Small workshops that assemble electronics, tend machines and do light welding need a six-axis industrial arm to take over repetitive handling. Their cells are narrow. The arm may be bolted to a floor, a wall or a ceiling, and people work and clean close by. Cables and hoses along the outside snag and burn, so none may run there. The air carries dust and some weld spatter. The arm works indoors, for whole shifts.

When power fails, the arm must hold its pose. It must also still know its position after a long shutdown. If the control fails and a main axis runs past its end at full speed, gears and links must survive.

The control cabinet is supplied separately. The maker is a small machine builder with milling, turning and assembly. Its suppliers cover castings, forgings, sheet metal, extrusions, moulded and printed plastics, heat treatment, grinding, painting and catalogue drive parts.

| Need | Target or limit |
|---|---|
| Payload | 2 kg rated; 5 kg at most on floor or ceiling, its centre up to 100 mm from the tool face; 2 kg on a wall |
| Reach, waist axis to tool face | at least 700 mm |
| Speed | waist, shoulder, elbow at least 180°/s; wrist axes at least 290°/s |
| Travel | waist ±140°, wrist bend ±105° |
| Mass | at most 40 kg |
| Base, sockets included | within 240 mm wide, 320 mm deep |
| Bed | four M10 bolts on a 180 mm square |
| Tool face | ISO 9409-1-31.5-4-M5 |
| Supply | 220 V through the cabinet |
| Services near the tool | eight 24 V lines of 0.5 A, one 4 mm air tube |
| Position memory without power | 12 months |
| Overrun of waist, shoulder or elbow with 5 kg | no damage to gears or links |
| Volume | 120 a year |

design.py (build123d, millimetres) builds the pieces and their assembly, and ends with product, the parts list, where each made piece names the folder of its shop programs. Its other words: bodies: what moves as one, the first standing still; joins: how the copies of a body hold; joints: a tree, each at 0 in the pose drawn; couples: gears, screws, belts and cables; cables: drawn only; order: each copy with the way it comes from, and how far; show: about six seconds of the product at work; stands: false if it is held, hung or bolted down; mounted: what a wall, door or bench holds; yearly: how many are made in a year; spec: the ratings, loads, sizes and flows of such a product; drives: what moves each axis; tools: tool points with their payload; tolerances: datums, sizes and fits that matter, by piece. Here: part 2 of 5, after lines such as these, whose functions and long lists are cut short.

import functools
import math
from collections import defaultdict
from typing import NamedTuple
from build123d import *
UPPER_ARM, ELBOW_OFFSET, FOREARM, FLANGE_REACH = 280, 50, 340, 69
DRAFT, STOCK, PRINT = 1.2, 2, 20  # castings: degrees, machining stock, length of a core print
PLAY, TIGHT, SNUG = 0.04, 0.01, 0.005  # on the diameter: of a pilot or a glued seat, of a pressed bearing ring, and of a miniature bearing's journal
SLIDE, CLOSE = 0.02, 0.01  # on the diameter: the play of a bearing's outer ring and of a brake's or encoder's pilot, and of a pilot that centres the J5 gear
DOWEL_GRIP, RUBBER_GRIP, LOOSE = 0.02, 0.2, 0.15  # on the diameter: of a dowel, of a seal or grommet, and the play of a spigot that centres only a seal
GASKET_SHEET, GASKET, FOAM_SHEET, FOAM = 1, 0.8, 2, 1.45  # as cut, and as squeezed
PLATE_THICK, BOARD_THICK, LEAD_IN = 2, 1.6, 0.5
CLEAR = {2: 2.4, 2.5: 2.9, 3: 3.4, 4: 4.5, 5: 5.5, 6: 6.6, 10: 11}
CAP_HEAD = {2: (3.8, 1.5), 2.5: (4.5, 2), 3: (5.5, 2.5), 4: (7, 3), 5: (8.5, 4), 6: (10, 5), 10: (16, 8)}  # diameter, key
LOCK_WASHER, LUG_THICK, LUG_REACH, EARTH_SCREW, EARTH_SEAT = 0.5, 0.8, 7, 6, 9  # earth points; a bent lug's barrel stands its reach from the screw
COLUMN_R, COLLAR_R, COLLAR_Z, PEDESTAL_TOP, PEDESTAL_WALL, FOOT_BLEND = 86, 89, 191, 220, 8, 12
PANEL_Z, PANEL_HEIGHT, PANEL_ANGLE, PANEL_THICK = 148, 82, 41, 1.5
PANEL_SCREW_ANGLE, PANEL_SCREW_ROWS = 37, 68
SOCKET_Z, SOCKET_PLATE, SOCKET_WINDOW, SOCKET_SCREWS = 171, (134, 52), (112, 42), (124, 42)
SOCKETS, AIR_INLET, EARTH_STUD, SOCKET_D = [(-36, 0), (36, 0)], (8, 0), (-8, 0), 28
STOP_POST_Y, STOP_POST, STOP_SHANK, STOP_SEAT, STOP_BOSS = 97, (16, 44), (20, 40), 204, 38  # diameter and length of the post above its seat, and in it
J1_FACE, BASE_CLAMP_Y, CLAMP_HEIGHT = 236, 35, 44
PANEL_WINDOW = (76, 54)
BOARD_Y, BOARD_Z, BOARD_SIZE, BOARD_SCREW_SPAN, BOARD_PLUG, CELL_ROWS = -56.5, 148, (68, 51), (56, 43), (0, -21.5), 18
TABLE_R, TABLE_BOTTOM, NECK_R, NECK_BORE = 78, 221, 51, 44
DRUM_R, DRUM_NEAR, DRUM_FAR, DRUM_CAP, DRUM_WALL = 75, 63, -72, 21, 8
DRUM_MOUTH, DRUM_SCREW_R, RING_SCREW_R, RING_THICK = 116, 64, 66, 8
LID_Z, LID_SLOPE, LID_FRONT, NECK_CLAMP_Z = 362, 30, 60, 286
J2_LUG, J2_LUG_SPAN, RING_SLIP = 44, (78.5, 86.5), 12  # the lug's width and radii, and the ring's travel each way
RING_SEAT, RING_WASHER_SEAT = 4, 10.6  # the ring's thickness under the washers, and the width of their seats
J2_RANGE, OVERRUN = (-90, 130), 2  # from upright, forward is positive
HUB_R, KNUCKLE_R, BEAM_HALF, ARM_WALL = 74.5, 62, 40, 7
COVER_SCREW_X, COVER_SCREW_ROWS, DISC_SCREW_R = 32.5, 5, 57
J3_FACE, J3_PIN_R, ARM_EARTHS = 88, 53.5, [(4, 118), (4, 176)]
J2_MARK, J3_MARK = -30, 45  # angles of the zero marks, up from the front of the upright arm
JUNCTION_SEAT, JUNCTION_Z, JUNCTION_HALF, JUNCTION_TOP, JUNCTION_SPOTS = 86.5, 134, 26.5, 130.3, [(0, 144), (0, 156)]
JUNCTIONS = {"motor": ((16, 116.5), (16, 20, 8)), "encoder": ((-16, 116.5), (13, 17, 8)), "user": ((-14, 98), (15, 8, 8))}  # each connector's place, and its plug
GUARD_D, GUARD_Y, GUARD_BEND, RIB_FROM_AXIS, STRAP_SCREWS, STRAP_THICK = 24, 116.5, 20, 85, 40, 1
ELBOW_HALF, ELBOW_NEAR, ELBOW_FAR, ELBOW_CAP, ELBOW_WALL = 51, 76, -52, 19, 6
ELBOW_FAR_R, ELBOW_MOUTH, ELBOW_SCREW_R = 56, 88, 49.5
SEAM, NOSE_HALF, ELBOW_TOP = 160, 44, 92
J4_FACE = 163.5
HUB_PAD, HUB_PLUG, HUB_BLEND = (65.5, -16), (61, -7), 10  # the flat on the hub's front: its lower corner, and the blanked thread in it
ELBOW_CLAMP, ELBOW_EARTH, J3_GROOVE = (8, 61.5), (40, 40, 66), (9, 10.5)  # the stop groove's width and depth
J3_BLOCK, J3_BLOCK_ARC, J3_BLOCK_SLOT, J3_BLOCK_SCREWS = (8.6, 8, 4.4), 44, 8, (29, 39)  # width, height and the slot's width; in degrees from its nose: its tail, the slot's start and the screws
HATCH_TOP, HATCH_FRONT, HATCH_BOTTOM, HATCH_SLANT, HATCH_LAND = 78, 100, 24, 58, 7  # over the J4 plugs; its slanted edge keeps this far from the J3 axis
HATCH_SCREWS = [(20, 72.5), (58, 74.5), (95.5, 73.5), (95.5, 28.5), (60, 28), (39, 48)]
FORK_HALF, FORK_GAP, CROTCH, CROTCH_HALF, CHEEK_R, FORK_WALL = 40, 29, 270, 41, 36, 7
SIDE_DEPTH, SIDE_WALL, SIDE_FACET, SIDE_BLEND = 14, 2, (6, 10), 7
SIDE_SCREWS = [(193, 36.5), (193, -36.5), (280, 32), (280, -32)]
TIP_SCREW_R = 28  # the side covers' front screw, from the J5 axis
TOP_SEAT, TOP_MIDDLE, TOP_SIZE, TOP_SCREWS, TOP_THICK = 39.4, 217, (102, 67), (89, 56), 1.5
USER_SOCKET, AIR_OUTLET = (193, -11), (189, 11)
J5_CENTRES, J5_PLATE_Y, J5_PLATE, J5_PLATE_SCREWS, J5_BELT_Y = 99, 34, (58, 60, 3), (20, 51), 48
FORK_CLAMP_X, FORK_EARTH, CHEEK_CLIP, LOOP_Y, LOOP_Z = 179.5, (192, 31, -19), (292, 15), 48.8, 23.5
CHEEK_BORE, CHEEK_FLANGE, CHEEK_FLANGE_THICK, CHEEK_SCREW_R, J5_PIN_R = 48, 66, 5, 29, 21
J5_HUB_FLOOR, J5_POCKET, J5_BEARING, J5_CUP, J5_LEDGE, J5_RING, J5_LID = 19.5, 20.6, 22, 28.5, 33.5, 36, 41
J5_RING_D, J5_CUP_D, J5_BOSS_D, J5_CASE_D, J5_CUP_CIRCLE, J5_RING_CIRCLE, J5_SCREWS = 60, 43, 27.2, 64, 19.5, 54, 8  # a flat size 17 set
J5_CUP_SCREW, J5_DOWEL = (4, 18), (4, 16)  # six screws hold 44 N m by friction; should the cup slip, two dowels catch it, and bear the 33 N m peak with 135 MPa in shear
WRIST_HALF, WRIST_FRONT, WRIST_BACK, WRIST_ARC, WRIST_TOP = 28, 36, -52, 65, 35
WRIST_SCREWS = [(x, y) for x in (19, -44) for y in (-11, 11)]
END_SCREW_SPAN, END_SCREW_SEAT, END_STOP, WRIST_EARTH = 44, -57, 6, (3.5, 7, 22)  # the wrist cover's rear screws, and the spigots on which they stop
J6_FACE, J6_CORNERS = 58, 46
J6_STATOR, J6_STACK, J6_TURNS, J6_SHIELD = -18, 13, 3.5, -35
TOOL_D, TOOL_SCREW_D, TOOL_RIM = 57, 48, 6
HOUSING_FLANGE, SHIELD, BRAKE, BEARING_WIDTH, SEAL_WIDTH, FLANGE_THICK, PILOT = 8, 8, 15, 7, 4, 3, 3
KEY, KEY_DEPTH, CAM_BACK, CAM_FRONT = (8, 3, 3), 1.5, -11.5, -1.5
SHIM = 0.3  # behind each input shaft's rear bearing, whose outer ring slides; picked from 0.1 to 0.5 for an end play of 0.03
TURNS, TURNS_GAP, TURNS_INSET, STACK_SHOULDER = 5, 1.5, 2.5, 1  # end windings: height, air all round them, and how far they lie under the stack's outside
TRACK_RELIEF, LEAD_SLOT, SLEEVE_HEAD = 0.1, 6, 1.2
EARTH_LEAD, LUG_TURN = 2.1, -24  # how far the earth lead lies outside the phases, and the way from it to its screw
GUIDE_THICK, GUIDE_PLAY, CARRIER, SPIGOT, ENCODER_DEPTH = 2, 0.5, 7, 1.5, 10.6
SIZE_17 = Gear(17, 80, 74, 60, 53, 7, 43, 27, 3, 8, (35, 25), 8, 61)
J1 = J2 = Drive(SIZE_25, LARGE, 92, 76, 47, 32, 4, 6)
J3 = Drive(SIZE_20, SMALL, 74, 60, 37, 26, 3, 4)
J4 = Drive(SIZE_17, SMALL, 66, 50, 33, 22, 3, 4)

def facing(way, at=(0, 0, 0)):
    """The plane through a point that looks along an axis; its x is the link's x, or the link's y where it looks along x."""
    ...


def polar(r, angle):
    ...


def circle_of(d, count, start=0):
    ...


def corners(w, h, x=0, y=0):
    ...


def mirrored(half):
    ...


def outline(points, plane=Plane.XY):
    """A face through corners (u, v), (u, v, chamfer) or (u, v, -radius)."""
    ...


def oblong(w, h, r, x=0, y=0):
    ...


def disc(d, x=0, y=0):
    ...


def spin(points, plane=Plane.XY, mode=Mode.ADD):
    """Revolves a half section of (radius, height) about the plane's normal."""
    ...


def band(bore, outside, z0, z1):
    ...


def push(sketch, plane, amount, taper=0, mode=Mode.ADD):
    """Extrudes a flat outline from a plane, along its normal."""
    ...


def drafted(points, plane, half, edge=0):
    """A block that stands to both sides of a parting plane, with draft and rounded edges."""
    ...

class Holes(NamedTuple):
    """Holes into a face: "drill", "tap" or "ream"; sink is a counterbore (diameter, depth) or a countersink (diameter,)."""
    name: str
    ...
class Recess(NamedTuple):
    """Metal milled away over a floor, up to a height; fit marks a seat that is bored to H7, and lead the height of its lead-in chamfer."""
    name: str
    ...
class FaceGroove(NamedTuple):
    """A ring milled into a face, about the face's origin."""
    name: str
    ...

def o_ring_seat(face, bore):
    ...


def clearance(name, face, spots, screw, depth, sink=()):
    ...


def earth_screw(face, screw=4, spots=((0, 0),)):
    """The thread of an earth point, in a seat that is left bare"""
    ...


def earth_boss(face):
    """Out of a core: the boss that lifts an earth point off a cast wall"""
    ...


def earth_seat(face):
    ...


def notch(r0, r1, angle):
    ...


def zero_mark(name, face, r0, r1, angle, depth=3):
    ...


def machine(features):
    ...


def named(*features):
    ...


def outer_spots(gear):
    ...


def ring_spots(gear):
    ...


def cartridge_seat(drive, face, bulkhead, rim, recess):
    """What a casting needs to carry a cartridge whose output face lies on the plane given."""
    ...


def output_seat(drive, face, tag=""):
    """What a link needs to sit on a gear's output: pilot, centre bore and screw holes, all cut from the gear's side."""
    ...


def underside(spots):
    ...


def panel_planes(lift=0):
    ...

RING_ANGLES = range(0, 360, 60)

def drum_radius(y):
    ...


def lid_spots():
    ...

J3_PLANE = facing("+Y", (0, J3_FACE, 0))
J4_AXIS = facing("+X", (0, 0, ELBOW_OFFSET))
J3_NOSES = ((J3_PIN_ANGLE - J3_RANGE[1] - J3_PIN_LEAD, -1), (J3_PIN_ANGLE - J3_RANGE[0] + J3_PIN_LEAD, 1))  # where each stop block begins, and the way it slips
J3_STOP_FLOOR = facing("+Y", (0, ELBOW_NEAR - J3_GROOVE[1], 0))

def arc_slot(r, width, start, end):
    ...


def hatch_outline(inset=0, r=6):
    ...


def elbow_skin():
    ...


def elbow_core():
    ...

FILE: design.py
def elbow_features():
    near, far, nose = facing("+Y", (0, ELBOW_NEAR, 0)), facing("-Y", (0, ELBOW_FAR, 0)), J4_AXIS.offset(SEAM - 0.5)
    hatch, earth = facing("-Y", (0, TOP_THICK - ELBOW_HALF, 0)), facing("-Y", ELBOW_EARTH)
    return named(
        Recess("hub face", near, disc(2 * KNUCKLE_R + 12), STOCK + 1),
        *[f._replace(name="J3 " + f.name) for f in cartridge_seat(J3, J3_PLANE, 12, ELBOW_NEAR - J3_FACE - J3.seat, J3.gear.outer + 3)],
        FaceGroove("stop groove", near, 2 * J3_PIN_R, *J3_GROOVE),
        Holes("stop screws", J3_STOP_FLOOR, [polar(J3_PIN_R, start + side * angle) for start, side in J3_NOSES for angle in J3_BLOCK_SCREWS], "tap", 4, 9.1),
        earth_seat(earth), earth_screw(earth),
        zero_mark("J3", near, J3_PIN_R + 1, KNUCKLE_R + 5, -J3_MARK),
        clearance("clamp screw", facing("-Y", (ELBOW_CLAMP[0], -ELBOW_HALF, ELBOW_CLAMP[1])), [(0, 0)], 4, ELBOW_WALL),
        Recess("cap face", far, disc(2 * ELBOW_FAR_R + 12), STOCK + 1),
        Recess("cap bore", far.offset(-6), disc(ELBOW_MOUTH), 6, lead=6),
        Holes("cap screws", far, circle_of(2 * ELBOW_SCREW_R, 6), "tap", 3, 9),
        Recess("hatch seat", hatch, hatch_outline(-0.5, 6.5), TOP_THICK + 1),
        Recess("hatch window", hatch.offset(-ELBOW_WALL), hatch_outline(HATCH_LAND, 6.5), ELBOW_WALL),
        Holes("hatch screws", hatch, HATCH_SCREWS, "tap", 3, ELBOW_WALL, True),
        Recess("nose face", nose, oblong(130, 116, 20), STOCK + 2),
        zero_mark("J4", nose, NOSE_HALF - 7, NOSE_HALF + 5, 270, 2),
        *[f._replace(name="J4 " + f.name) for f in cartridge_seat(J4, J4_AXIS.offset(J4_FACE), 12, SEAM - J4_FACE - J4.seat, J4.gear.outer + 1)],
        Holes("hub plug", facing("+X", (HUB_PAD[0] - HUB_PLUG[0] * math.tan(math.radians(DRAFT)), *HUB_PLUG)), [(0, 0)], "tap", 5, 8),
        Holes("side plug", facing("+Y", (110, ELBOW_HALF, 79)), [(0, 0)], "tap", 5, 9, True))


def make_elbow():
    with BuildPart() as elbow:
        add(elbow_skin())
        add(elbow_core(), mode=Mode.SUBTRACT)
        machine(elbow_features())
    return elbow.part


# ---------------------------------------------------------------- forearm
J4_PLANE = facing("+X", (J4_FACE, 0, 0))
J5_MOTOR_X = FOREARM - J5_CENTRES
CHEEK_ANGLES = (60, 120, 240, 300)
CROTCH_WINDOW, CROTCH_SCREWS = (30, 56), corners(44, 62)
J5_RING_SPOTS, J5_CUP_HOLES = (circle_of(d, J5_SCREWS, 180 / J5_SCREWS) for d in (J5_RING_CIRCLE, J5_CUP_CIRCLE))
J5_DOWEL_SPOTS = J5_CUP_HOLES[::J5_SCREWS // 2]
J5_CUP_SPOTS = [spot for spot in J5_CUP_HOLES if spot not in J5_DOWEL_SPOTS]


def cheek_plane(side, y=FORK_HALF, x=FOREARM):
    return facing("+Y" if side > 0 else "-Y", (x, side * y, 0))


def fork_outline(rear, inset=0):
    """The forearm from the side: a slow taper to the crotch, then to the round end of the cheeks."""
    r, tip = CHEEK_R - inset, polar(CHEEK_R - inset, 86)
    with BuildSketch() as sketch:
        with BuildLine():
            Polyline((FOREARM + tip[0], tip[1]), (CROTCH, CROTCH_HALF - inset), (rear, NOSE_HALF - 1 - inset),
                     (rear, inset + 1 - NOSE_HALF), (CROTCH, inset - CROTCH_HALF), (FOREARM + tip[0], -tip[1]))
            ThreePointArc((FOREARM + tip[0], -tip[1]), (FOREARM + r, 0), (FOREARM + tip[0], tip[1]))
        make_face()
    return sketch.face()


@functools.cache
def forearm_skin():
    rear, side, gap, crotch = SEAM - STOCK - 0.5, FORK_HALF + STOCK + 0.5, FORK_GAP - STOCK - 0.5, CROTCH + STOCK + 0.5
    with BuildPart() as skin:
        extrude(Plane.XZ * fork_outline(rear - 1), side + 1, both=True)
        add(drafted([(rear, -side), (400, -side), (400, -gap), (crotch, -gap, -8), (crotch, gap, -8), (400, gap), (400, side), (rear, side)], Plane.XY, 50), mode=Mode.INTERSECT)
    return skin.part


@functools.cache
def forearm_core():
    deck, end, tall = J4_FACE + J4.gear.deck + STOCK, CROTCH - FORK_WALL + 1, CROTCH_HALF - FORK_WALL + 1
    with BuildPart() as core:
        add(drafted([(deck, -33), (end, -33), (end, 28.5), (J5_MOTOR_X - 36, 28.5), (J5_MOTOR_X - 46, 33), (deck, 33)], Plane.XY, tall, 2))
        add(drafted([(deck + 0.5, -FORK_HALF - PRINT), (end - 0.5, -FORK_HALF - PRINT), (end - 0.5, -20), (deck + 0.5, -20)], Plane.XY, 32.5, 3))
        add(drafted(corners(44, 44, J5_MOTOR_X, FORK_HALF), Plane.XY, 21.5, 2))
        add(drafted(corners(34, CROTCH_WINDOW[0], CROTCH + 5), Plane.XY, CROTCH_WINDOW[1] / 2, 5))
        spin([(0, SEAM - PRINT - 2), (18, SEAM - PRINT), (18, deck + 2), (0, deck + 2)], facing("+X"))
        earth_boss(facing("-Y", FORK_EARTH))
    return core.part


def forearm_features():
    top, crotch = facing("+Z", (TOP_MIDDLE, 0, TOP_SEAT)), facing("+X", (CROTCH, 0, 0))
    plate, ledge, rear = cheek_plane(1, J5_PLATE_Y, J5_MOTOR_X), cheek_plane(1, J5_LEDGE), facing("-X", (SEAM + 0.5, 0, 0))
    earth, cheek_spots = facing("-Y", FORK_EARTH), [(TIP_SCREW_R, 0), *[polar(CHEEK_SCREW_R, angle) for angle in CHEEK_ANGLES]]
    return named(
        Recess("rear face", rear, oblong(112, 116, 20), STOCK + 2),
        zero_mark("J4", rear, NOSE_HALF - 6, NOSE_HALF + 4, 90, 2),
        *output_seat(J4, J4_PLANE),
        Recess("deck", J4_PLANE.offset(J4.gear.deck), disc(J4.gear.flange + 2), STOCK + 2),
        *[feature for side, name in ((1, "drive "), (-1, "idle ")) for feature in (
            Recess(name + "side", cheek_plane(side, x=CROTCH), oblong(260, 116, 20), STOCK + 1),
            Holes(name + "cover screws", cheek_plane(side, x=0), SIDE_SCREWS, "tap", 3, 7))],
        Holes("cheek screws", cheek_plane(-1), cheek_spots, "tap", 3, FORK_HALF - FORK_GAP + STOCK + 1, True),
        Holes("clip screw", cheek_plane(-1, x=0), [CHEEK_CLIP], "tap", 3, 7),
        clearance("clamp screw", cheek_plane(1, x=FORK_CLAMP_X), [(0, 0)], 4, FORK_WALL + 0.5),
        earth_seat(earth), Holes("earth screw", cheek_plane(1, x=FORK_EARTH[0]), [(0, -FORK_EARTH[2])], "tap", 4, FORK_HALF - FORK_EARTH[1], True),
        Recess("gear room", ledge, disc(J5_CASE_D), FORK_HALF - J5_LEDGE),
        Holes("gear screws", ledge, J5_RING_SPOTS, "tap", 3, J5_LEDGE - FORK_GAP + STOCK + 1, True),
        Recess("cheek bores", cheek_plane(1, -FORK_HALF - 1), disc(CHEEK_BORE), FORK_HALF + J5_LEDGE + 1, True, FORK_HALF + J5_LEDGE + 1),
        Recess("motor pocket", plate, oblong(J5_PLATE[0] + 6, J5_PLATE[1] + 2, 4.5), FORK_HALF - J5_PLATE_Y),
        Holes("motor plate screws", plate, corners(*J5_PLATE_SCREWS), "tap", 3, 7, True),
        Recess("fork", facing("+Z", (0, 0, -CROTCH_HALF - 1)), oblong(140, 2 * FORK_GAP, 10.5, CROTCH + 70), 2 * CROTCH_HALF + 2),
        Recess("crotch seat", crotch, oblong(2 * FORK_GAP, 2 * CROTCH_HALF + 24, 10.5), 11),
        Holes("driver ways", crotch, [spot for spot in ring_spots(J4.gear) if abs(spot[0]) > CROTCH_WINDOW[0] / 2], "drill", 4.5, FORK_WALL, True),
        Recess("top seat", top, oblong(TOP_SIZE[0] + 1, TOP_SIZE[1] + 1, 6.5), 4),
        Recess("top window", top.offset(-7), oblong(76, 44, 6.5), 7),
        Holes("top screws", top, corners(*TOP_SCREWS), "tap", 3, 6.5),
        Holes("crotch screws", crotch, CROTCH_SCREWS, "tap", 3, 7, True))


def make_forearm():
    with BuildPart() as forearm:
        add(forearm_skin())
        add(forearm_core(), mode=Mode.SUBTRACT)
        machine(forearm_features())
    return forearm.part


# ---------------------------------------------------------------- wrist and plastic covers
J6_SHIELD_D, J6_CIRCLE, J6_STATOR_D, J6_SPIGOT = 48, 43, 38, (50, 8)
J5_SHIM = 0.2  # between the wrist and the output bearing's inner ring; picked from 0.1 to 0.4 so that it just nips the ring as the hub seats on its own floor
J5_RANGE, J5_LAND, J5_LAND_D, J5_SEAL, J5_O_RING, J6_O_RING = 120, J5_BEARING - J5_SHIM, 33, (45, 52), 46, 42
WELL_Y, WELL_WIDTH = -14.2, 8.4  # a wall of 1.5 stays between the leads' well and the J6 shaft
END_SCREWS = corners(END_SCREW_SPAN, END_SCREW_SPAN)


def wrist_features():
    front, back, top = facing("+X", (WRIST_FRONT, 0, 0)), facing("-X", (WRIST_BACK, 0, 0)), facing("+Z", (0, 0, WRIST_HALF))
    drive, idle, shield = facing("+Y"), facing("-Y"), facing("-X", (J6_SHIELD, 0, 0))
    return named(
        Recess("gear seat", front.offset(-J6_SPIGOT[1]), disc(J6_SPIGOT[0]), J6_SPIGOT[1], True, J6_SPIGOT[1]),
        Recess("seal seat", front.offset(-14), disc(14), 14 - J6_SPIGOT[1], True, 14 - J6_SPIGOT[1]),
        o_ring_seat(front.offset(-J6_SPIGOT[1]), J6_O_RING),
        Holes("gear screws", front, corners(J6_CORNERS, J6_CORNERS), "tap", 4, 9),
        Recess("shield room", shield, disc(J6_SHIELD_D + 0.5), J6_SHIELD - WRIST_BACK),
        Recess("stator seat", facing("-X", (J6_STATOR, 0, 0)), disc(J6_STATOR_D + PLAY), J6_STATOR - J6_SHIELD, True, J6_STATOR - J6_SHIELD),
        Recess("winding room", facing("-X", (J6_STATOR + J6_TURNS + TURNS_GAP, 0, 0)), disc(J6_STATOR_D - 2 * STACK_SHOULDER), J6_TURNS + TURNS_GAP),
        Recess("shaft way", facing("-X", (17, 0, 0)), disc(17), 17 - J6_STATOR),
        Recess("bearing seat", facing("-X", (23, 0, 0)), disc(16 + SLIDE), 6, True, 6),
        Holes("shield screws", shield, circle_of(J6_CIRCLE, 4, 45), "tap", 2.5, 6),
        Holes("end screws", back, END_SCREWS, "tap", 3, 8),
        Recess("housing room", drive.offset(J5_LAND), disc(J5_SEAL[1]), WRIST_HALF - J5_LAND, True, WRIST_HALF - J5_LAND),
        FaceGroove("housing relief", drive.offset(J5_LAND), (CHEEK_BORE + J5_LAND_D) / 2, (CHEEK_BORE - J5_LAND_D) / 2, J5_LAND - J5_POCKET),
        Recess("hub seat", drive.offset(J5_HUB_FLOOR), disc(30 + PLAY), J5_LAND - J5_HUB_FLOOR, True, J5_LAND - J5_HUB_FLOOR),
        Holes("hub screws", drive.offset(J5_HUB_FLOOR), J5_CUP_SPOTS, "tap", J5_CUP_SCREW[0], J5_CUP_SCREW[1] - (J5_CUP + 2 - J5_HUB_FLOOR) + 1.1),
        Holes("hub dowels", drive.offset(J5_HUB_FLOOR), J5_DOWEL_SPOTS, "ream", J5_DOWEL[0] + CLOSE, J5_DOWEL[1] - (J5_CUP + 2 - J5_HUB_FLOOR) + 0.5),
        Recess("idle seat", idle.offset(WRIST_HALF - BEARING_WIDTH), disc(32 - TIGHT), BEARING_WIDTH, True, BEARING_WIDTH),
        Recess("idle relief", idle.offset(WRIST_HALF - BEARING_WIDTH - 1.5), disc(26), 1.5),
        Recess("cable mouth", idle.offset(-WELL_Y - WELL_WIDTH / 2), disc(17), WRIST_HALF - BEARING_WIDTH + WELL_Y + WELL_WIDTH / 2),
        Recess("stop groove", idle.offset(WRIST_HALF - 4), arc_slot(J5_PIN_R, 5, 180 - J5_RANGE - 3, 180 + J5_RANGE + 3), 4),
        Recess("cable well", top.offset(-WRIST_HALF), oblong(17, WELL_WIDTH, 4.1, 0, WELL_Y), WRIST_HALF),
        Recess("cable bend", top.offset(-12), oblong(24.5, 20, 4.1, -3.75, WELL_Y - WELL_WIDTH / 2 + 10), 12),
        Recess("cable way", top.offset(-12), oblong(36, 13, 4.2, -20, -0.5), 12),
        Recess("lead way", top.offset(-6), oblong(34, 12, 4.2, -46, 0), 6),
        Recess("earth bay", facing("+Z", WRIST_EARTH), oblong(10, 20, 4.1, 0, -5.5), WRIST_HALF - WRIST_EARTH[2]),
        earth_screw(facing("+Z", WRIST_EARTH), 3),
        Holes("cover screws", top, WRIST_SCREWS, "tap", 3, 8.5))


def wrist_outline():
    return oblong(2 * WRIST_HALF, 2 * WRIST_HALF, 2)


def make_wrist():
    with BuildPart() as wrist:
        push(wrist_outline(), facing("+X", (WRIST_BACK, 0, 0)), WRIST_FRONT - WRIST_BACK)
        machine(wrist_features())
    return wrist.part


def wrist_end_opening(top):
    """The room behind the J6 brake, between the lands of the cover's four rear screws."""
    inner, low, land = WRIST_HALF - 3, 2 - WRIST_HALF, END_SCREW_SPAN / 2 + 5
    return pierced(outline(corners(2 * inner, top - low, 0, (top + low) / 2)), *[oblong(20, 20, 5, *spot) for spot in corners(2 * land, 2 * land)])


def make_wrist_cover():
    """The rear screws go in first, and draw the cup onto its foam until the spigots meet the wrist."""
    flat, wall, rim = 17, 2, WRIST_BACK - FOAM
    section = [(-WRIST_HALF, -WRIST_HALF, -2), (WRIST_HALF, -WRIST_HALF, -2), (WRIST_HALF, WRIST_HALF + 2.5, -3), (flat, WRIST_TOP, -6), (-flat, WRIST_TOP, -6), (-WRIST_HALF, WRIST_HALF + 2.5, -3)]
    with BuildPart() as cover:
        push(outline(section), facing("+X", (-WRIST_ARC, 0, 0)), WRIST_ARC + WRIST_FRONT)
        spin([(0, -WRIST_HALF - 1), (WRIST_ARC - 4, -WRIST_HALF - 1), (WRIST_ARC, 3 - WRIST_HALF, -4), (WRIST_ARC, WRIST_HALF - 3, -4), (WRIST_ARC - 4, WRIST_HALF + 1), (0, WRIST_HALF + 1)],
             facing("+Y"), Mode.INTERSECT)
        push(outline([(-70, WRIST_TOP - 14), (-48, WRIST_TOP + 3), (-70, WRIST_TOP + 3)]), Plane.XZ.offset(-40), 80, mode=Mode.SUBTRACT)
        push(outline([(rim, -40), (50, -40), (50, WRIST_HALF + GASKET), (rim, WRIST_HALF + GASKET)]), Plane.XZ.offset(-40), 80, mode=Mode.SUBTRACT)
        with BuildPart(mode=Mode.SUBTRACT):
            push(wrist_end_opening(WRIST_HALF), facing("+X", (-WRIST_ARC, 0, 0)), WRIST_ARC + WRIST_BACK)
            push(oblong(13, 8, 1, 0, WRIST_TOP - wall - 6), facing("+X", (WRIST_BACK - 3, 0, 0)), 65)
            spin(band(0, 2 * (WRIST_ARC - wall), -40, 40), facing("+Y"), Mode.INTERSECT)
        push(notch(WRIST_FRONT - 3, WRIST_FRONT + 3, 0), level(WRIST_TOP - 2), 3, mode=Mode.SUBTRACT)  # J6's zero mark
        push(oblong(25, 22, 4, -3.5, -6), facing("+Z", (0, 0, WRIST_HALF)), WRIST_TOP - WRIST_HALF - wall, mode=Mode.SUBTRACT)
        clearance("screws", facing("+Z", (0, 0, WRIST_TOP)), WRIST_SCREWS, 3, WRIST_TOP - WRIST_HALF, (6.2, 3)).cut()
        for spot in END_SCREWS:
            push(disc(END_STOP, *spot), facing("+X", (rim, 0, 0)), FOAM)
        clearance("end screws", facing("-X", (-WRIST_ARC, 0, 0)), END_SCREWS, 3, WRIST_ARC + WRIST_BACK, (6.2, WRIST_ARC + END_SCREW_SEAT)).cut()
    return cover.part


SIDE_SEAT = 6.7  # height of the screw seats over the cover's rim


def side_shell(inset):
    """The cover's outside, or a surface so far within it: a flat crown, and a facet along the top, the tip and the bottom."""
    rear, rise = SEAM + 0.5 + inset, SIDE_FACET[0] - 0.4 * inset
    with BuildPart(mode=Mode.PRIVATE) as shell:
        extrude(fork_outline(rear, inset), SIDE_DEPTH - inset)
        crown = shell.faces().sort_by(Axis.Z)[-1]
        chamfer(crown.edges().sort_by(Axis.X)[1:], rise * SIDE_FACET[1] / SIDE_FACET[0], rise, reference=crown)
        along = shell.edges().filter_by(lambda edge: edge.center().X > rear + 1).filter_by(Plane.XY).group_by(Axis.Z)
        fillet(along[1] + along[2], SIDE_BLEND - inset)
    return shell.part


def make_side_cover():
    """On the forearm's side, with z outward; the same piece serves both sides."""
    front, within = (FOREARM + TIP_SCREW_R, 0), side_shell(1)
    with BuildPart() as cover:
        add(side_shell(0))
        add(side_shell(SIDE_WALL), mode=Mode.SUBTRACT)
        for spot in [*SIDE_SCREWS, front]:
            with BuildPart():
                spin(band(0, 8.4 if spot == front else 9.4, (CHEEK_FLANGE_THICK - GASKET) * (spot == front), SIDE_DEPTH), Plane((*spot, 0)))
                add(within, mode=Mode.INTERSECT)
        clearance("screws", Plane.XY.offset(SIDE_DEPTH), [*SIDE_SCREWS, front], 3, SIDE_DEPTH + 1, (6.2, SIDE_DEPTH - SIDE_SEAT)).cut()
    return cover.part


# ---------------------------------------------------------------- turned pieces: half sections as (radius, height, chamfer)
def turned(section, *features):
    with BuildPart() as piece:
        spin(section)
        for feature in features:
            feature.cut()
    return piece.part


class Groove(NamedTuple):
    """A turned groove in an outside diameter."""
    name: str
    root: float
    outside: float
    z0: float
    z1: float

    def cut(self):
        spin(band(self.root, self.outside + 2, self.z0, self.z1), mode=Mode.SUBTRACT)


def level(z, way="+Z"):
    return facing(way, (0, 0, z))


def cap_design(r, height, mouth, screw_r, screw, edge, wall, seat):
    """An end cap on its face at z = 0, with a spigot and an O-ring in the housing's mouth. Two of its own screws, run into the jacking threads, push it off."""
    spigot, inside, sink = mouth / 2 - 0.1, mouth / 2 - 5, (CAP_HEAD[screw][0] + 1, height - seat)
    section = [(inside, -5, 0.5), (spigot, -5, 0.8), (spigot, 0), (r, 0, 0.5), (r - 0.5, height, -edge), (0, height), (0, height - wall), (inside, height - wall, -3)]
    return (section, Groove("O-ring groove", mouth - 2.4, mouth, -3.5, -1.5), clearance("screws", level(height), circle_of(2 * screw_r, 6), screw, height, sink),
            Holes("jacking threads", level(height), circle_of(2 * screw_r, 2, 90), "tap", screw, height, True, sink))


DRUM_CAP_SEAT, ELBOW_CAP_SEAT = 13, 10
DRUM_CAP_DESIGN = cap_design(drum_radius(DRUM_FAR), DRUM_CAP, DRUM_MOUTH, DRUM_SCREW_R, 4, 9, 4, DRUM_CAP_SEAT)
ELBOW_CAP_DESIGN = cap_design(ELBOW_FAR_R, ELBOW_CAP, ELBOW_MOUTH, ELBOW_SCREW_R, 3, 8, 3, ELBOW_CAP_SEAT)


def make_drum_cap():
    return turned(*DRUM_CAP_DESIGN)


def make_elbow_cap():
    return turned(*ELBOW_CAP_DESIGN)


STOP_POST_DESIGN = (  # the shank stays straight, and comes out when the post has bent over it
    [(0, STOP_POST[1]), (STOP_POST[0] / 2, STOP_POST[1], 1), (STOP_POST[0] / 2, 0, -1.5), ((STOP_SHANK[0] - PLAY) / 2, 0), ((STOP_SHANK[0] - PLAY) / 2, -STOP_SHANK[1], 1), (0, -STOP_SHANK[1])],)


def make_stop_post():
    return turned(*STOP_POST_DESIGN)


def motor_spots(drive):
    return circle_of(drive.circle, drive.screws, 45 * (drive.screws == 4))


def housing_design(drive):
    gear, shaft, front, seat = drive.gear, drive.shaft, drive.front, drive.seat
    tube, spigot, boss, stator = drive.housing / 2 - PLAY, (gear.ring + 2 - PLAY) / 2, shaft.seal / 2 + 3, (drive.stator + PLAY) / 2
    bearing, stack = (shaft.bearing + SLIDE) / 2, stack_span(drive)[1]
    step = [(stator, stack), (stator - STACK_SHOULDER, stack), (stator - STACK_SHOULDER, seat)]
    section = [(shaft.seal / 2, front + 5, 0.5), (boss, front + 5, 0.5), (boss, front + 1.5), (spigot, front + 1.5, 0.4), (spigot, front), (gear.outer / 2, front, 0.5),
               (gear.outer / 2, seat, 0.5), (tube, seat), (tube, drive.end, 1), (stator, drive.end, 0.5), *step,
               (bearing, seat, 0.5), (bearing, seat + BEARING_WIDTH), (shaft.seal / 2, seat + BEARING_WIDTH)]
    return (section, clearance("gear screws", level(front), outer_spots(gear), gear.screw, HOUSING_FLANGE),
            Holes("shield screws", level(drive.end, "-Z"), motor_spots(drive), "tap", drive.screw, drive.bolt - CARRIER - BRAKE - SHIELD + 1.5),
            earth_screw(level(drive.end, "-Z"), 3, [motor_earth(drive)]))


def make_housing(drive):
    return turned(*housing_design(drive))


def lead_radii(drive):
    """Where the phase leads leave the winding, and where they pass the brake, outside its coil."""
    return drive.stator / 2 - 3.5, drive.housing / 2 - 3.7


def motor_earth(drive):
    """The earth screw on the housing's end, seen from behind; its lug's barrel stands just outside the phase leads."""
    x, y = polar(LUG_REACH, LUG_TURN)
    return x, lead_radii(drive)[1] + EARTH_LEAD + y


def lead_slot(drive, inner):
    return oblong(LEAD_SLOT, drive.housing / 2 + 4 - inner, LEAD_SLOT / 2 - 0.4, 0, (drive.housing / 2 + 4 + inner) / 2)


def shield_design(drive):
    shaft, spigot, r, bearing = drive.shaft, drive.stator / 2, drive.housing / 2 - 0.25, (drive.shaft.bearing + SLIDE) / 2
    section = [(bearing, 2, 0.5), (spigot, 2, 0.5), (spigot, 0), (r, 0, 0.5), (r, -SHIELD, 0.5), (drive.pilot / 2, -SHIELD), (drive.pilot / 2, -SHIELD - SPIGOT, 0.4),
               (shaft.seal / 2, -SHIELD - SPIGOT, 0.5), (shaft.seal / 2, 2 - BEARING_WIDTH - SHIM), (bearing, 2 - BEARING_WIDTH - SHIM)]
    x, y = motor_earth(drive)
    return (section, clearance("screws", level(-SHIELD, "-Z"), motor_spots(drive), drive.screw, SHIELD),
            Recess("lead slot", level(2.5, "-Z"), lead_slot(drive, lead_radii(drive)[0] - 1.5), SHIELD + SPIGOT + 2.5),
            Recess("earth bay", level(2.5, "-Z"), oblong(12, 12, 2.6, x - 2.5, y + 2.5), SHIELD + SPIGOT + 2.5))


def make_shield(drive):
    return turned(*shield_design(drive))


MOTOR_SOCKET, MOTOR_COLLAR, MOTOR_POLES, BRACKET_SCREWS = (10, 6, 2.1), (12, 8, 10), 3, [(-9, 33), (9, 33)]  # the poles' pitch
LEAD_ROOM = 6  # between the brake and the motor socket, for the leads to bend into their cavities


def socket_radius(drive):
    return drive.housing / 2 - 5


def carrier_design(drive):
    """Behind a brake, whose back is z = 0: it centres the encoder, and holds the motor's socket and, at the waist, the battery bracket."""
    bore, seat, r, socket = drive.shaft.seat / 2 + 6.5, (drive.shaft.seat + SLIDE) / 2 + 12, drive.housing / 2 - 0.2, socket_radius(drive)
    below = level(-CARRIER, "-Z")
    section = [(bore, SPIGOT, 0.3), (drive.pilot / 2, SPIGOT, 0.4), (drive.pilot / 2, 0), (r, 0, 0.4), (r, -CARRIER, 0.5), (seat, -CARRIER, 0.4), (seat, SPIGOT - CARRIER), (bore, SPIGOT - CARRIER)]
    return (section, Recess("lead room", level(-LEAD_ROOM), oblong(MOTOR_SOCKET[0] + 3, MOTOR_SOCKET[1] + 6, MOTOR_SOCKET[2], 0, -socket - 3), LEAD_ROOM + SPIGOT),
            Recess("socket window", level(-CARRIER - 0.5), oblong(*MOTOR_SOCKET, 0, -socket), CARRIER - LEAD_ROOM + 0.5),
            clearance("screws", below, motor_spots(drive), drive.screw, CARRIER),
            Holes("encoder screws", below.offset(-SPIGOT), encoder_spots(drive.shaft), "tap", 2.5, CARRIER, True),
            *[Holes("bracket screws", below, underside(BRACKET_SCREWS), "tap", 4, CARRIER + SPIGOT, True)] * (drive is J1))


def make_carrier(drive):
    return turned(*carrier_design(drive))


def key_places(drive):
    """Heights of the two keys: under the wave generator, and under the brake's hub."""
    return (CAM_BACK + CAM_FRONT) / 2, drive.back - 7.5


def shaft_design(drive):
    """The seal's track lies under the journal's size, so that the front bearing passes it freely."""
    shaft, collar, rear, stack = drive.shaft, drive.seat, drive.end + 2, stack_span(drive)[1]
    bore, seat, journal, track = shaft.bore / 2, (shaft.seat - 0.02) / 2, (shaft.journal + TIGHT) / 2, (shaft.journal - TRACK_RELIEF) / 2
    section = [(bore, 6, 0.3), (seat, 6, 0.5), (seat, CAM_BACK), (track, CAM_BACK, 0.2), (track, collar + BEARING_WIDTH + 1), (journal, collar + BEARING_WIDTH + 0.5),
               (journal, collar), (journal + 1.8, collar, 0.3), (journal + 1.8, stack), (journal + 1.2, stack), (journal + 1.2, rear, 0.3), (journal, rear),
               (journal, rear - BEARING_WIDTH - 0.5, 0.2), (seat, rear - BEARING_WIDTH - 0.5), (seat, drive.tail, 0.5), (bore, drive.tail, 0.3)]
    return (section, Groove("circlip groove", shaft.groove, shaft.seat, CAM_FRONT, CAM_FRONT + shaft.clip + 0.1),
            *[Recess(f"keyway {k + 1}", facing("+X", (shaft.seat / 2 - KEY_DEPTH, 0, z)), oblong(KEY[1], KEY[0], KEY[1] / 2 - 0.01), 2) for k, z in enumerate(key_places(drive))])


def make_shaft(drive):
    return turned(*shaft_design(drive))


def flange_o_ring(shaft):
    return shaft.seal + 12

def flange_design(drive):
    gear, shaft, top = drive.gear, drive.shaft, drive.gear.deck + FLANGE_THICK
    spigot, tube = (shaft.seal + 8 - LOOSE) / 2, (shaft.sleeve + 1 + PLAY) / 2
    section = [(tube, top - SLEEVE_HEAD, 0.3), (tube + 1.7, top - SLEEVE_HEAD), (tube + 1.7, top), (gear.flange / 2, top, 0.4), (gear.flange / 2, gear.deck, 0.4), (spigot, gear.deck), (spigot, 1, 0.6),
               (shaft.seal / 2, 1, 0.5), (shaft.seal / 2, 6.5), (tube, 6.5, 0.3)]
    below, posts = level(gear.deck, "-Z"), [(side * COVER_SCREW_X, 0) for side in (-1, 1)]
    return (section, o_ring_seat(below, flange_o_ring(shaft)), clearance("screws", below, ring_spots(gear), gear.screw, FLANGE_THICK),
            *[clearance("post holes", below, posts, 3, FLANGE_THICK)] * (gear != SIZE_17))


def make_sleeve_flange(drive):
    return turned(*flange_design(drive))


def sleeve_span(drive):
    return drive.tail - 7, drive.gear.deck + FLANGE_THICK


def sleeve_design(drive):
    """Its head, with a rounded mouth, stops on a shoulder in the sleeve flange; only the short seat under it is bonded."""
    r, (free, top) = drive.shaft.sleeve / 2, sleeve_span(drive)
    return [(r - 1, top, -2), (r + 2, top), (r + 2, top - SLEEVE_HEAD), (r + 0.5, top - SLEEVE_HEAD), (r + 0.5, 7), (r, 6.5), (r, free + 1.5), (r - 0.4, free), (r - 1, free, 0.3)],


def make_sleeve(drive):
    return turned(*sleeve_design(drive))


class Belt(NamedTuple):
    """An HTD belt drive of ratio one."""
    pitch: float
    teeth: int
    line: float  # pitch line over the pulley's rim
    groove: float
    depth: float
    width: float
    track: float  # between the flanges
    back: float
    centres: float

    rim = property(lambda b: b.pitch * b.teeth / math.pi / 2 - b.line)


J5_BELT = Belt(3, 36, 0.38, 2, 1.3, 6, 7.4, 1.2, J5_CENTRES)  # HTD 3M, 6 wide


class Teeth(NamedTuple):
    """A pulley's round-bottomed grooves, between two heights."""
    name: str
    belt: Belt
    z0: float
    z1: float

    def cut(self):
        belt = self.belt
        gap = oblong(2 * belt.groove, belt.groove, belt.groove / 2 - 0.01, belt.rim - belt.depth + belt.groove)
        extrude([Pos(0, 0, self.z0) * Rot(0, 0, 360 * k / belt.teeth) * gap for k in range(belt.teeth)], self.z1 - self.z0, mode=Mode.SUBTRACT)


class Keyway(NamedTuple):
    """A broached keyway toward +x."""
    name: str
    width: float
    reach: float
    z0: float
    z1: float

    def cut(self):
        push(outline(corners(self.reach, self.width, self.reach / 2)), level(self.z0), self.z1 - self.z0, mode=Mode.SUBTRACT)


def keyway(shaft, z0, z1):
    return Keyway("keyway", KEY[1] + 0.02, shaft.seat / 2 + KEY[2] - KEY_DEPTH + 0.2, z0, z1)


# The pieces on the J5 axis have z outward from the middle of the wrist
J5_OUTSIDE, J5_INPUT, J5_WEB, J5_END, J5_PULLEY_SCREW = FORK_HALF + CHEEK_FLANGE_THICK, J5_LID, 47.2, 51.8, 49.5
J5_CASE_R, J5_RING_SEAT = J5_CASE_D / 2 - 0.2, (J5_RING_D + CLOSE) / 2
J5_LID_BOSS, J5_PULLEY_ROOM, J5_BELT_WAY = 10, 20, 6  # radii of the lid's boss and of the relief round it; width of the relief under each run of the belt
J5_RELIEF = J5_BELT_Y - J5_BELT.track / 2 - 0.5  # the reliefs' floor
J5_SKIRT = J5_RELIEF + 0.4  # the pulley's inner face
J5_HOUSING_DESIGN = (  # the seats of the output bearing and of the circular spline are bored in one chucking; the lip seal runs on its nose
    [(J5_RING_SEAT, J5_RING + 2, 0.3), (J5_CASE_R, J5_RING + 2, 0.3), (J5_CASE_R, J5_LEDGE, 0.3), ((CHEEK_BORE - PLAY) / 2, J5_LEDGE), ((CHEEK_BORE - PLAY) / 2, J5_CUP - 2, 0.4),
     (J5_SEAL[0] / 2, J5_CUP - 2), (J5_SEAL[0] / 2, J5_POCKET + 0.5, 0.6), (19, J5_POCKET + 0.5), (19, J5_BEARING), (20.5 + SLIDE / 2, J5_BEARING),
     (20.5 + SLIDE / 2, J5_CUP - 1, 0.3), (J5_CUP_D / 2 + 0.5, J5_CUP - 1), (J5_CUP_D / 2 + 0.5, J5_RING), (J5_RING_SEAT, J5_RING)],
    o_ring_seat(level(J5_RING), J5_O_RING), clearance("ring screws", level(J5_RING), J5_RING_SPOTS, 3, J5_RING - J5_LEDGE))
J5_HUB_DESIGN = (  # only a land within the cup's boss meets the flexspline, whose diaphragm swashes 0.5 clear of the flange; a shim under the 684 sets the end play
    [(4.5 + SLIDE / 2, J5_CUP + 2, 0.2), (5.5 - CLOSE / 2, J5_CUP + 2, 0.2), (5.5 - CLOSE / 2, J5_CUP), (J5_BOSS_D / 2 - 0.1, J5_CUP, 0.2), (J5_BOSS_D / 2 - 0.1, J5_CUP - 0.5),
     (J5_LAND_D / 2, J5_CUP - 0.5, 0.2), (J5_LAND_D / 2, J5_BEARING + 5), (15 + TIGHT / 2, J5_BEARING + 5), (15 + TIGHT / 2, J5_HUB_FLOOR, 0.5), (3.5, J5_HUB_FLOOR, 0.3),
     (3.5, J5_CUP - 2 - SHIM), (4.5 + SLIDE / 2, J5_CUP - 2 - SHIM)],
    clearance("screws", level(J5_CUP), J5_CUP_SPOTS, J5_CUP_SCREW[0], J5_CUP - J5_HUB_FLOOR),
    Holes("dowels", level(J5_CUP), J5_DOWEL_SPOTS, "ream", J5_DOWEL[0] - DOWEL_GRIP, J5_CUP - J5_HUB_FLOOR, True))
J5_CAM_BORE, J6_CAM_BORE = (9, 4.1), (6, 2.5)  # of the wave generators: diameter, and the flat's distance from the axis
J5_SHAFT_SEATS = (  # ground: diameter, from, to
    (7 - PLAY, J5_WEB, J5_END), (8 + SNUG, J5_INPUT, J5_WEB), (J5_CAM_BORE[0] - PLAY / 2, J5_RING, J5_INPUT), (4 + SNUG, J5_CUP - 2, J5_CUP + 2))


def steps(*seats):
    """The corners of a shaft's seats, from the top down."""
    return [corner for d, z0, z1 in seats for corner in ((d / 2, z1), (d / 2, z0))]


def chamfered(run, *sizes):
    """The same corners, some with a chamfer: (place in the run, size)."""
    return [(*corner, *[size for place, size in sizes if place == k]) for k, corner in enumerate(run)]


J5_SHAFT_DESIGN = (
    [(0, J5_END), *chamfered(steps(*J5_SHAFT_SEATS[:3]), (0, 0.3), (2, 0.2), (4, 0.2)), (5.5, J5_RING, 0.2), (5.5, J5_RING - 1.5, 0.2), (2.7, J5_RING - 1.5, -0.6), (2.7, J5_CUP + 2),
     *chamfered(steps(J5_SHAFT_SEATS[3]), (1, 0.3)), (0, J5_CUP - 2)],
    Recess("pulley flat", facing("+X", (3, 0, J5_WEB + 3.8)), oblong(14, 7, 2.1), 1),
    Recess("cam flat", facing("+X", (J5_CAM_BORE[1], 0, J5_RING + 3)), oblong(14, 6, 2.1), 1))
CHEEK_HOLES = clearance("cheek screws", level(J5_OUTSIDE), [polar(CHEEK_SCREW_R, angle) for angle in CHEEK_ANGLES], 3, CHEEK_FLANGE_THICK, (6, 3))
J5_LID_DESIGN = (  # its skirt centres it on the circular spline; its boss carries the bearing up into the pulley
    [(6.9, J5_WEB - 0.3), (J5_LID_BOSS, J5_WEB - 0.3, 0.3), (J5_LID_BOSS, J5_OUTSIDE), (J5_CASE_R, J5_OUTSIDE, 0.4), (J5_CASE_R, J5_LID - 2, 0.3), (J5_RING_SEAT, J5_LID - 2, 0.3),
     (J5_RING_SEAT, J5_LID), (8 + SLIDE / 2, J5_LID, 0.3), (8 + SLIDE / 2, J5_INPUT + 5), (6.9, J5_INPUT + 5)],
    o_ring_seat(level(J5_LID, "-Z"), J5_O_RING), clearance("ring screws", level(J5_OUTSIDE), J5_RING_SPOTS, 3, J5_OUTSIDE - J5_LID),
    Holes("cover screw", level(J5_OUTSIDE), [(TIP_SCREW_R, 0)], "tap", 3, J5_OUTSIDE - J5_LID, True),
    FaceGroove("pulley room", level(J5_OUTSIDE), J5_PULLEY_ROOM + J5_LID_BOSS, J5_PULLEY_ROOM - J5_LID_BOSS, J5_OUTSIDE - J5_RELIEF),
    *[Recess(f"belt way {k + 1}", level(J5_RELIEF), oblong(J5_CASE_R + 4, J5_BELT_WAY, 2.6, -J5_CASE_R / 2, side * J5_BELT.rim), J5_OUTSIDE - J5_RELIEF) for k, side in enumerate((1, -1))])
J5_PULLEY_DESIGN = (
    [(3.5, J5_END, 0.2), (J5_BELT.rim, J5_END), (J5_BELT.rim, J5_SKIRT), (10.6, J5_SKIRT), (10.6, J5_WEB), (3.5, J5_WEB, 0.2)],
    Teeth("teeth", J5_BELT, J5_SKIRT, J5_END), Holes("set screw", facing("+X", (J5_BELT.rim, 0, J5_PULLEY_SCREW)), [(0, 0)], "tap", 3, J5_BELT.rim - 2, True))
STUB_DESIGN = (
    [(17, J5_OUTSIDE, 0.5), (CHEEK_FLANGE / 2, J5_OUTSIDE, 0.4), (CHEEK_FLANGE / 2, FORK_HALF, 0.3), ((CHEEK_BORE - PLAY) / 2, FORK_HALF), ((CHEEK_BORE - PLAY) / 2, FORK_GAP, 0.5),
     (10 - PLAY / 4, FORK_GAP), (10 - PLAY / 4, WRIST_HALF - BEARING_WIDTH, 0.5), (7.5, WRIST_HALF - BEARING_WIDTH, 0.5), (7.5, FORK_GAP + 4)],
    CHEEK_HOLES, clearance("cover screw", level(J5_OUTSIDE), [(TIP_SCREW_R, 0)], 3, CHEEK_FLANGE_THICK),
    Holes("stop pin", level(FORK_GAP, "-Z"), [(-J5_PIN_R, 0)], "ream", 4 - DOWEL_GRIP, 8.5))


def make_j5_housing():
    return turned(*J5_HOUSING_DESIGN)


def make_j5_hub():
    return turned(*J5_HUB_DESIGN)


def make_j5_shaft():
    return turned(*J5_SHAFT_DESIGN)


def make_j5_lid():
    return turned(*J5_LID_DESIGN)


def make_j5_pulley():
    return turned(*J5_PULLEY_DESIGN)


def make_idle_stub():
    return turned(*STUB_DESIGN)


# The pieces on the J6 axis have z forward from the middle of the wrist
J6_BRAKE, J6_TAIL, J6_CAM = J6_SHIELD - 5, -57, (WRIST_FRONT - 7, WRIST_FRONT)
J6_SHAFT_SEATS = (  # ground: diameter, from, to
    (J6_CAM_BORE[0] - PLAY / 2, *J6_CAM), (8 + SNUG, 18, J6_CAM[0]), (9.6, J6_SHIELD + 1.5, J6_STATOR), (8 + SNUG, J6_BRAKE + 1, J6_SHIELD + 1.5), (7, J6_TAIL, J6_BRAKE + 1))
J6_SHAFT_DESIGN = (
    [(0, J6_CAM[1]), *chamfered(steps(*J6_SHAFT_SEATS[:2]), (0, 0.4), (2, 0.4)), (5.2, 18, 0.2), (5.2, J6_STATOR),
     *chamfered(steps(*J6_SHAFT_SEATS[2:]), (1, 0.2), (3, 0.2), (5, 0.4)), (0, J6_TAIL)],
    Recess("brake flat", facing("+X", (3, 0, J6_TAIL + 5)), oblong(14, 22, 2.1), 1),
    Recess("cam flat", facing("+X", (J6_CAM_BORE[1], 0, J6_CAM[0] + 5)), oblong(14, 10, 2.1), 1))
J6_SHIELD_DESIGN = (
    [(8 + SLIDE / 2, J6_SHIELD + 1.5, 0.3), (J6_STATOR_D / 2, J6_SHIELD + 1.5, 0.4), (J6_STATOR_D / 2, J6_SHIELD), (J6_SHIELD_D / 2, J6_SHIELD, 0.3), (J6_SHIELD_D / 2, J6_BRAKE, 0.3),
     (6.5, J6_BRAKE, 0.3), (6.5, J6_SHIELD - 3.5 - SHIM), (8 + SLIDE / 2, J6_SHIELD - 3.5 - SHIM)],
    FaceGroove("winding room", level(J6_SHIELD + 1.5), 28.5, 7.5, J6_SHIELD + 1.5 - (J6_STATOR - J6_STACK - J6_TURNS - TURNS_GAP)),
    clearance("screws", level(J6_BRAKE, "-Z"), circle_of(J6_CIRCLE, 4, 45), 2.5, J6_SHIELD - J6_BRAKE))
TOOL_COLLAR, TOOL_DOWEL = FLANGE_REACH - TOOL_RIM, polar(TOOL_SCREW_D / 2, 270)
TOOL_FLANGE_DESIGN = (  # ISO 9409-1-31.5-4-M5
    [(0, FLANGE_REACH - 6), (10, FLANGE_REACH - 6), (10, FLANGE_REACH, 0.4), (19.99, FLANGE_REACH, 0.4), (19.99, TOOL_COLLAR), (TOOL_D / 2, TOOL_COLLAR, 0.8),
     (TOOL_D / 2, J6_FACE, 0.4), (12 - PLAY / 2, J6_FACE), (12 - PLAY / 2, J6_FACE - 2, 0.4), (0, J6_FACE - 2)],
    Holes("tool screws", level(FLANGE_REACH), circle_of(31.5, 4, 45), "tap", 5, FLANGE_REACH - J6_FACE, True),
    Holes("tool pin", level(FLANGE_REACH), [polar(31.5 / 2, 90)], "ream", 5, FLANGE_REACH - J6_FACE, True),
    clearance("screws", level(TOOL_COLLAR), circle_of(TOOL_SCREW_D, 6), 3, TOOL_COLLAR - J6_FACE, (6, 3)),
    Holes("dowel", level(TOOL_COLLAR), [TOOL_DOWEL], "ream", 3 - DOWEL_GRIP, TOOL_COLLAR - J6_FACE, True),
    zero_mark("J6", level(TOOL_COLLAR), TOOL_D / 2 - 3, TOOL_D / 2 + 4, 90, 2))


def make_j6_shaft():
    return turned(*J6_SHAFT_DESIGN)


def make_j6_shield():
    return turned(*J6_SHIELD_DESIGN)


def make_tool_flange():
    return turned(*TOOL_FLANGE_DESIGN)


# ---------------------------------------------------------------- sheet pieces
def pierced(face, *holes):
    """A flat outline less round holes (diameter, spots) and other outlines."""
    with BuildSketch() as sketch:
        add(face)
        for hole in holes:
            add([disc(hole[0], *spot) for spot in hole[1]] if isinstance(hole, tuple) else hole, mode=Mode.SUBTRACT)
    return sketch.face()


def plate(face, thickness, *features):
    with BuildPart() as piece:
        extrude(face, thickness, dir=(0, 0, 1))
        for feature in features:
            feature.cut()
    return piece.part


def slots(spots, screw, along):
    return [oblong(CLEAR[screw] + 3 * (along == "X"), CLEAR[screw] + 3 * (along == "Y"), CLEAR[screw] / 2 - 0.01, *spot) for spot in spots]


def ring_slots():
    """Each screw's slot, under a wider one for its washer."""
    return [Recess(f"{name} {k + 1}", level(floor), arc_slot(RING_SCREW_R, width, angle - RING_SLIP, angle + RING_SLIP), top - floor)
            for name, width, floor, top in (("washer seat", RING_WASHER_SEAT, RING_SEAT, RING_THICK), ("slot", CLEAR[5], -0.5, RING_SEAT)) for k, angle in enumerate(RING_ANGLES)]


def stop_ring_flat():
    """Each lug's face lies flat on the flank of the upper arm's lug where the two meet."""
    face, tip, r = J2_LUG / 2, J2_LUG_SPAN[1], drum_radius(DRUM_NEAR)
    with BuildSketch() as ring:
        Circle(r)
        for limit, side in zip(J2_RANGE, (-1, 1)):
            add(Rot(0, 0, limit + side * OVERRUN - 90) * outline([(60, side * face), (tip, side * face, -1), (tip - 3, side * (face + 10), -8), (48, side * (face + 32))]))
        Circle(DRUM_MOUTH / 2, mode=Mode.SUBTRACT)
        add(notch(r - 4, r + 4, -J2_MARK), mode=Mode.SUBTRACT)
    return ring.face()


def make_stop_ring():
    return plate(stop_ring_flat(), RING_THICK, *ring_slots())


def socket_plate_flat():
    return pierced(oblong(*SOCKET_PLATE, 4), (CLEAR[4], corners(*SOCKET_SCREWS) + [EARTH_STUD]), (SOCKET_D + 0.2, SOCKETS), (10.2, [AIR_INLET]))


def socket_gasket_flat():
    return pierced(oblong(*SOCKET_PLATE, 4), (CLEAR[4], corners(*SOCKET_SCREWS)), oblong(*SOCKET_WINDOW, 6.5))


def lid_outline():
    stretch = 1 / math.cos(math.radians(LID_SLOPE))
    return outline([(LID_FRONT, -46, -5), (LID_FRONT, 46, -5), (-NECK_R * stretch, 49, -42), (-NECK_R * stretch, -49, -42)])


def lid_flat():
    return pierced(lid_outline(), (CLEAR[3], lid_spots()))


def lid_gasket_flat():
    return pierced(lid_outline(), (CLEAR[3], lid_spots()), oblong(90, 80, 38, -4))


def top_cover_flat():
    return pierced(oblong(*TOP_SIZE, 6), (CLEAR[3], corners(*TOP_SCREWS)), (12.2, [(USER_SOCKET[0] - TOP_MIDDLE, USER_SOCKET[1])]), (10.2, [(AIR_OUTLET[0] - TOP_MIDDLE, AIR_OUTLET[1])]))


def top_gasket_flat():
    return pierced(oblong(*TOP_SIZE, 6), (CLEAR[3], corners(*TOP_SCREWS)), oblong(80, 46, 6))


def hatch_flat():
    return pierced(hatch_outline(), (CLEAR[3], HATCH_SCREWS))


def hatch_gasket_flat():
    return pierced(hatch_flat(), hatch_outline(HATCH_LAND, 6.5))


def crotch_plate_flat():
    return pierced(oblong(2 * FORK_GAP - 0.6, 2 * CROTCH_HALF - 4, 2), (CLEAR[3], CROTCH_SCREWS))


def crotch_gasket_flat():
    return pierced(crotch_plate_flat(), oblong(*CROTCH_WINDOW, 5))


def side_gasket_flat():
    land = CHEEK_R - CHEEK_FLANGE / 2 - 0.3
    with BuildSketch() as opening:
        add(fork_outline(SEAM + 0.5 + land, land))
        add([oblong(9.4, 16, 4.6, x, z + math.copysign(3.3, z)) for x, z in SIDE_SCREWS], mode=Mode.SUBTRACT)
    return pierced(fork_outline(SEAM + 0.5), opening.face(), (CLEAR[3], SIDE_SCREWS))


def wrist_gasket_flat():
    """Under the top of the wrist cover; at the back it meets the end gasket."""
    top = outline(corners(WRIST_FRONT - WRIST_BACK, 2 * WRIST_HALF - 1, (WRIST_FRONT + WRIST_BACK) / 2))
    return pierced(top, (CLEAR[3], WRIST_SCREWS), oblong(54, 14, 1, WRIST_BACK + 22), oblong(26, 31, 4, -3.5, -3.5))


def wrist_end_gasket_flat():
    face = outline(mirrored([(WRIST_HALF, -WRIST_HALF, -2), (WRIST_HALF, WRIST_HALF + GASKET)]))
    return pierced(face, wrist_end_opening(WRIST_HALF + 2), (END_STOP + 0.2, END_SCREWS))


def j5_plate_flat():
    return pierced(oblong(*J5_PLATE[:2], 4), (30.2, [(0, 0)]), (CLEAR[4], circle_of(46, 4, 45)), *slots(corners(*J5_PLATE_SCREWS), 3, "X"))


BOARD_SCREWS = corners(*BOARD_SCREW_SPAN)
BRACKET_Z, BRACKET_HALF, BRACKET_ROOT = J1_FACE + J1.back - BRAKE - CARRIER - PLATE_THICK, 14, -29
BRACKET_HOLES = Holes("board screws", facing("-Y", (0, BOARD_Y, BOARD_Z)), BOARD_SCREWS, "tap", 3, PLATE_THICK, True)


def elbow_section(t):
    """The bend of a sheet whose outer faces lie on both axes, with an inside radius of one thickness."""
    return [(2 * t, 0), (2 * t, t), (t, t, -0.999 * t), (t, 2 * t), (0, 2 * t), (0, 0, -1.999 * t)]


def bracket_foot(front):
    return pierced(outline(mirrored([(BRACKET_HALF, front), (BRACKET_HALF, BRACKET_ROOT, -3)])), (CLEAR[4], underside(BRACKET_SCREWS)))


def bracket_wall(low):
    """The battery bracket's upright part, as (x, z), from the height given."""
    half, knee = BOARD_SIZE[0] / 2, BOARD_Z - BOARD_SIZE[1] / 2 - 0.5
    return outline(mirrored([(BRACKET_HALF, low), (BRACKET_HALF, knee, -1), (half, knee, -3), (half, 2 * BOARD_Z - knee, -3)]))


def make_battery_bracket():
    t = PLATE_THICK
    with BuildPart() as bracket:
        push(bracket_foot(BOARD_Y + 2 * t), level(BRACKET_Z), t)
        push(outline(elbow_section(t)), facing("+X", (-BRACKET_HALF, BOARD_Y, BRACKET_Z)), 2 * BRACKET_HALF)
        push(bracket_wall(BRACKET_Z + 2 * t), facing("-Y", (0, BOARD_Y + t, 0)), t)
        BRACKET_HOLES.cut()
    return bracket.part


JUNCTION_FOOT = JUNCTION_SPOTS[1][1] + 5 - JUNCTION_Z


def junction_foot(start):
    return pierced(outline(mirrored([(JUNCTION_HALF, start), (JUNCTION_HALF, 6, -1), (14, 8), (14, JUNCTION_FOOT, -3)])), (CLEAR[3], [(x, z - JUNCTION_Z) for x, z in JUNCTION_SPOTS]))


def junction_wall(low):
    """With a window for each socket, and a notch for the air tube between the power side and the signal side."""
    top = JUNCTION_TOP - JUNCTION_SEAT
    face = outline(mirrored([(JUNCTION_HALF, low), (JUNCTION_HALF, top, -2), (4, top, -1), (4, GUARD_Y - JUNCTION_SEAT - 5, -3)]))
    return pierced(face, *[oblong(*plug[:2], 0.8, -x, y - JUNCTION_SEAT) for (x, y), plug in JUNCTIONS.values()])


def make_junction_plate():
    """Its foot lies on z = 0 and points along +y."""
    t = STRAP_THICK
    with BuildPart() as piece:
        push(junction_foot(2 * t), level(0), t)
        push(outline(elbow_section(t)), facing("+X", (-JUNCTION_HALF, 0, 0)), 2 * JUNCTION_HALF)
        push(junction_wall(2 * t), facing("-Y", (0, t, 0)), t)
    return piece.part


def encoder_spots(shaft):
    return circle_of(shaft.seat + 18, 4, 45)


def guide_flat(shaft):
    """Behind an encoder; it keeps the cable sleeve's free end off the input shaft."""
    return pierced(oblong(shaft.seat + 12, shaft.seat + 12, 3), (shaft.sleeve + GUIDE_PLAY, [(0, 0)]), (CLEAR[2.5], encoder_spots(shaft)))


STRAP_WIDTH, STRAP_HALF = 10, 25


def make_strap():
    t, r = STRAP_THICK, GUARD_D / 2
    leg = [(r, r), (r, 0, -2 * t), (STRAP_HALF, 0), (STRAP_HALF, t), (r + t, t, -t), (r + t, r)]
    with BuildPart() as strap:
        extrude(outline(leg, Plane.XZ), STRAP_WIDTH / 2, both=True)
        revolve(Pos(0, 0, r) * outline(corners(t, STRAP_WIDTH, -r - t / 2)), Axis((0, 0, r), (0, 1, 0)), 180)
        mirror(about=Plane.YZ)
        clearance("screws", level(t), [(-STRAP_SCREWS / 2, 0), (STRAP_SCREWS / 2, 0)], 3, t).cut()
    return strap.part


def column_skin(r, thick, height, angle, mode=Mode.ADD):
    revolve(Rot(0, 0, -90 - angle) * outline(band(2 * r, 2 * (r + thick), PANEL_Z - height / 2, PANEL_Z + height / 2), Plane.XZ), Axis.Z, 2 * angle, mode=mode)


PANEL_OPENING = math.degrees(math.asin(PANEL_WINDOW[0] / 2 / COLUMN_R))


def make_panel(r, thick, window=False):
    """The front panel; with a window, its gasket."""
    with BuildPart() as panel:
        column_skin(r, thick, PANEL_HEIGHT, PANEL_ANGLE)
        if window:
            column_skin(r - 1, thick + 2, PANEL_WINDOW[1], PANEL_OPENING, Mode.SUBTRACT)
        for plane in panel_planes(r + thick - COLUMN_R):
            clearance("screws", plane, [(-PANEL_SCREW_ROWS / 2, 0), (PANEL_SCREW_ROWS / 2, 0)], 4, thick + 0.5).cut()
    return panel.part


def board_flat():
    pegs = [(side * 23.24, row * CELL_ROWS / 2 - side * 6) for side in (-1, 1) for row in (-1, 1)]  # of the Keystone 2460 holders for AA cells
    return pierced(oblong(*BOARD_SIZE, 2), (3.2, BOARD_SCREWS), (2.64, pegs))


# ---------------------------------------------------------------- bought pieces, drawn to their outside sizes
def hexagon(flats):
    return outline(circle_of(flats / math.cos(math.radians(30)), 6, 30))
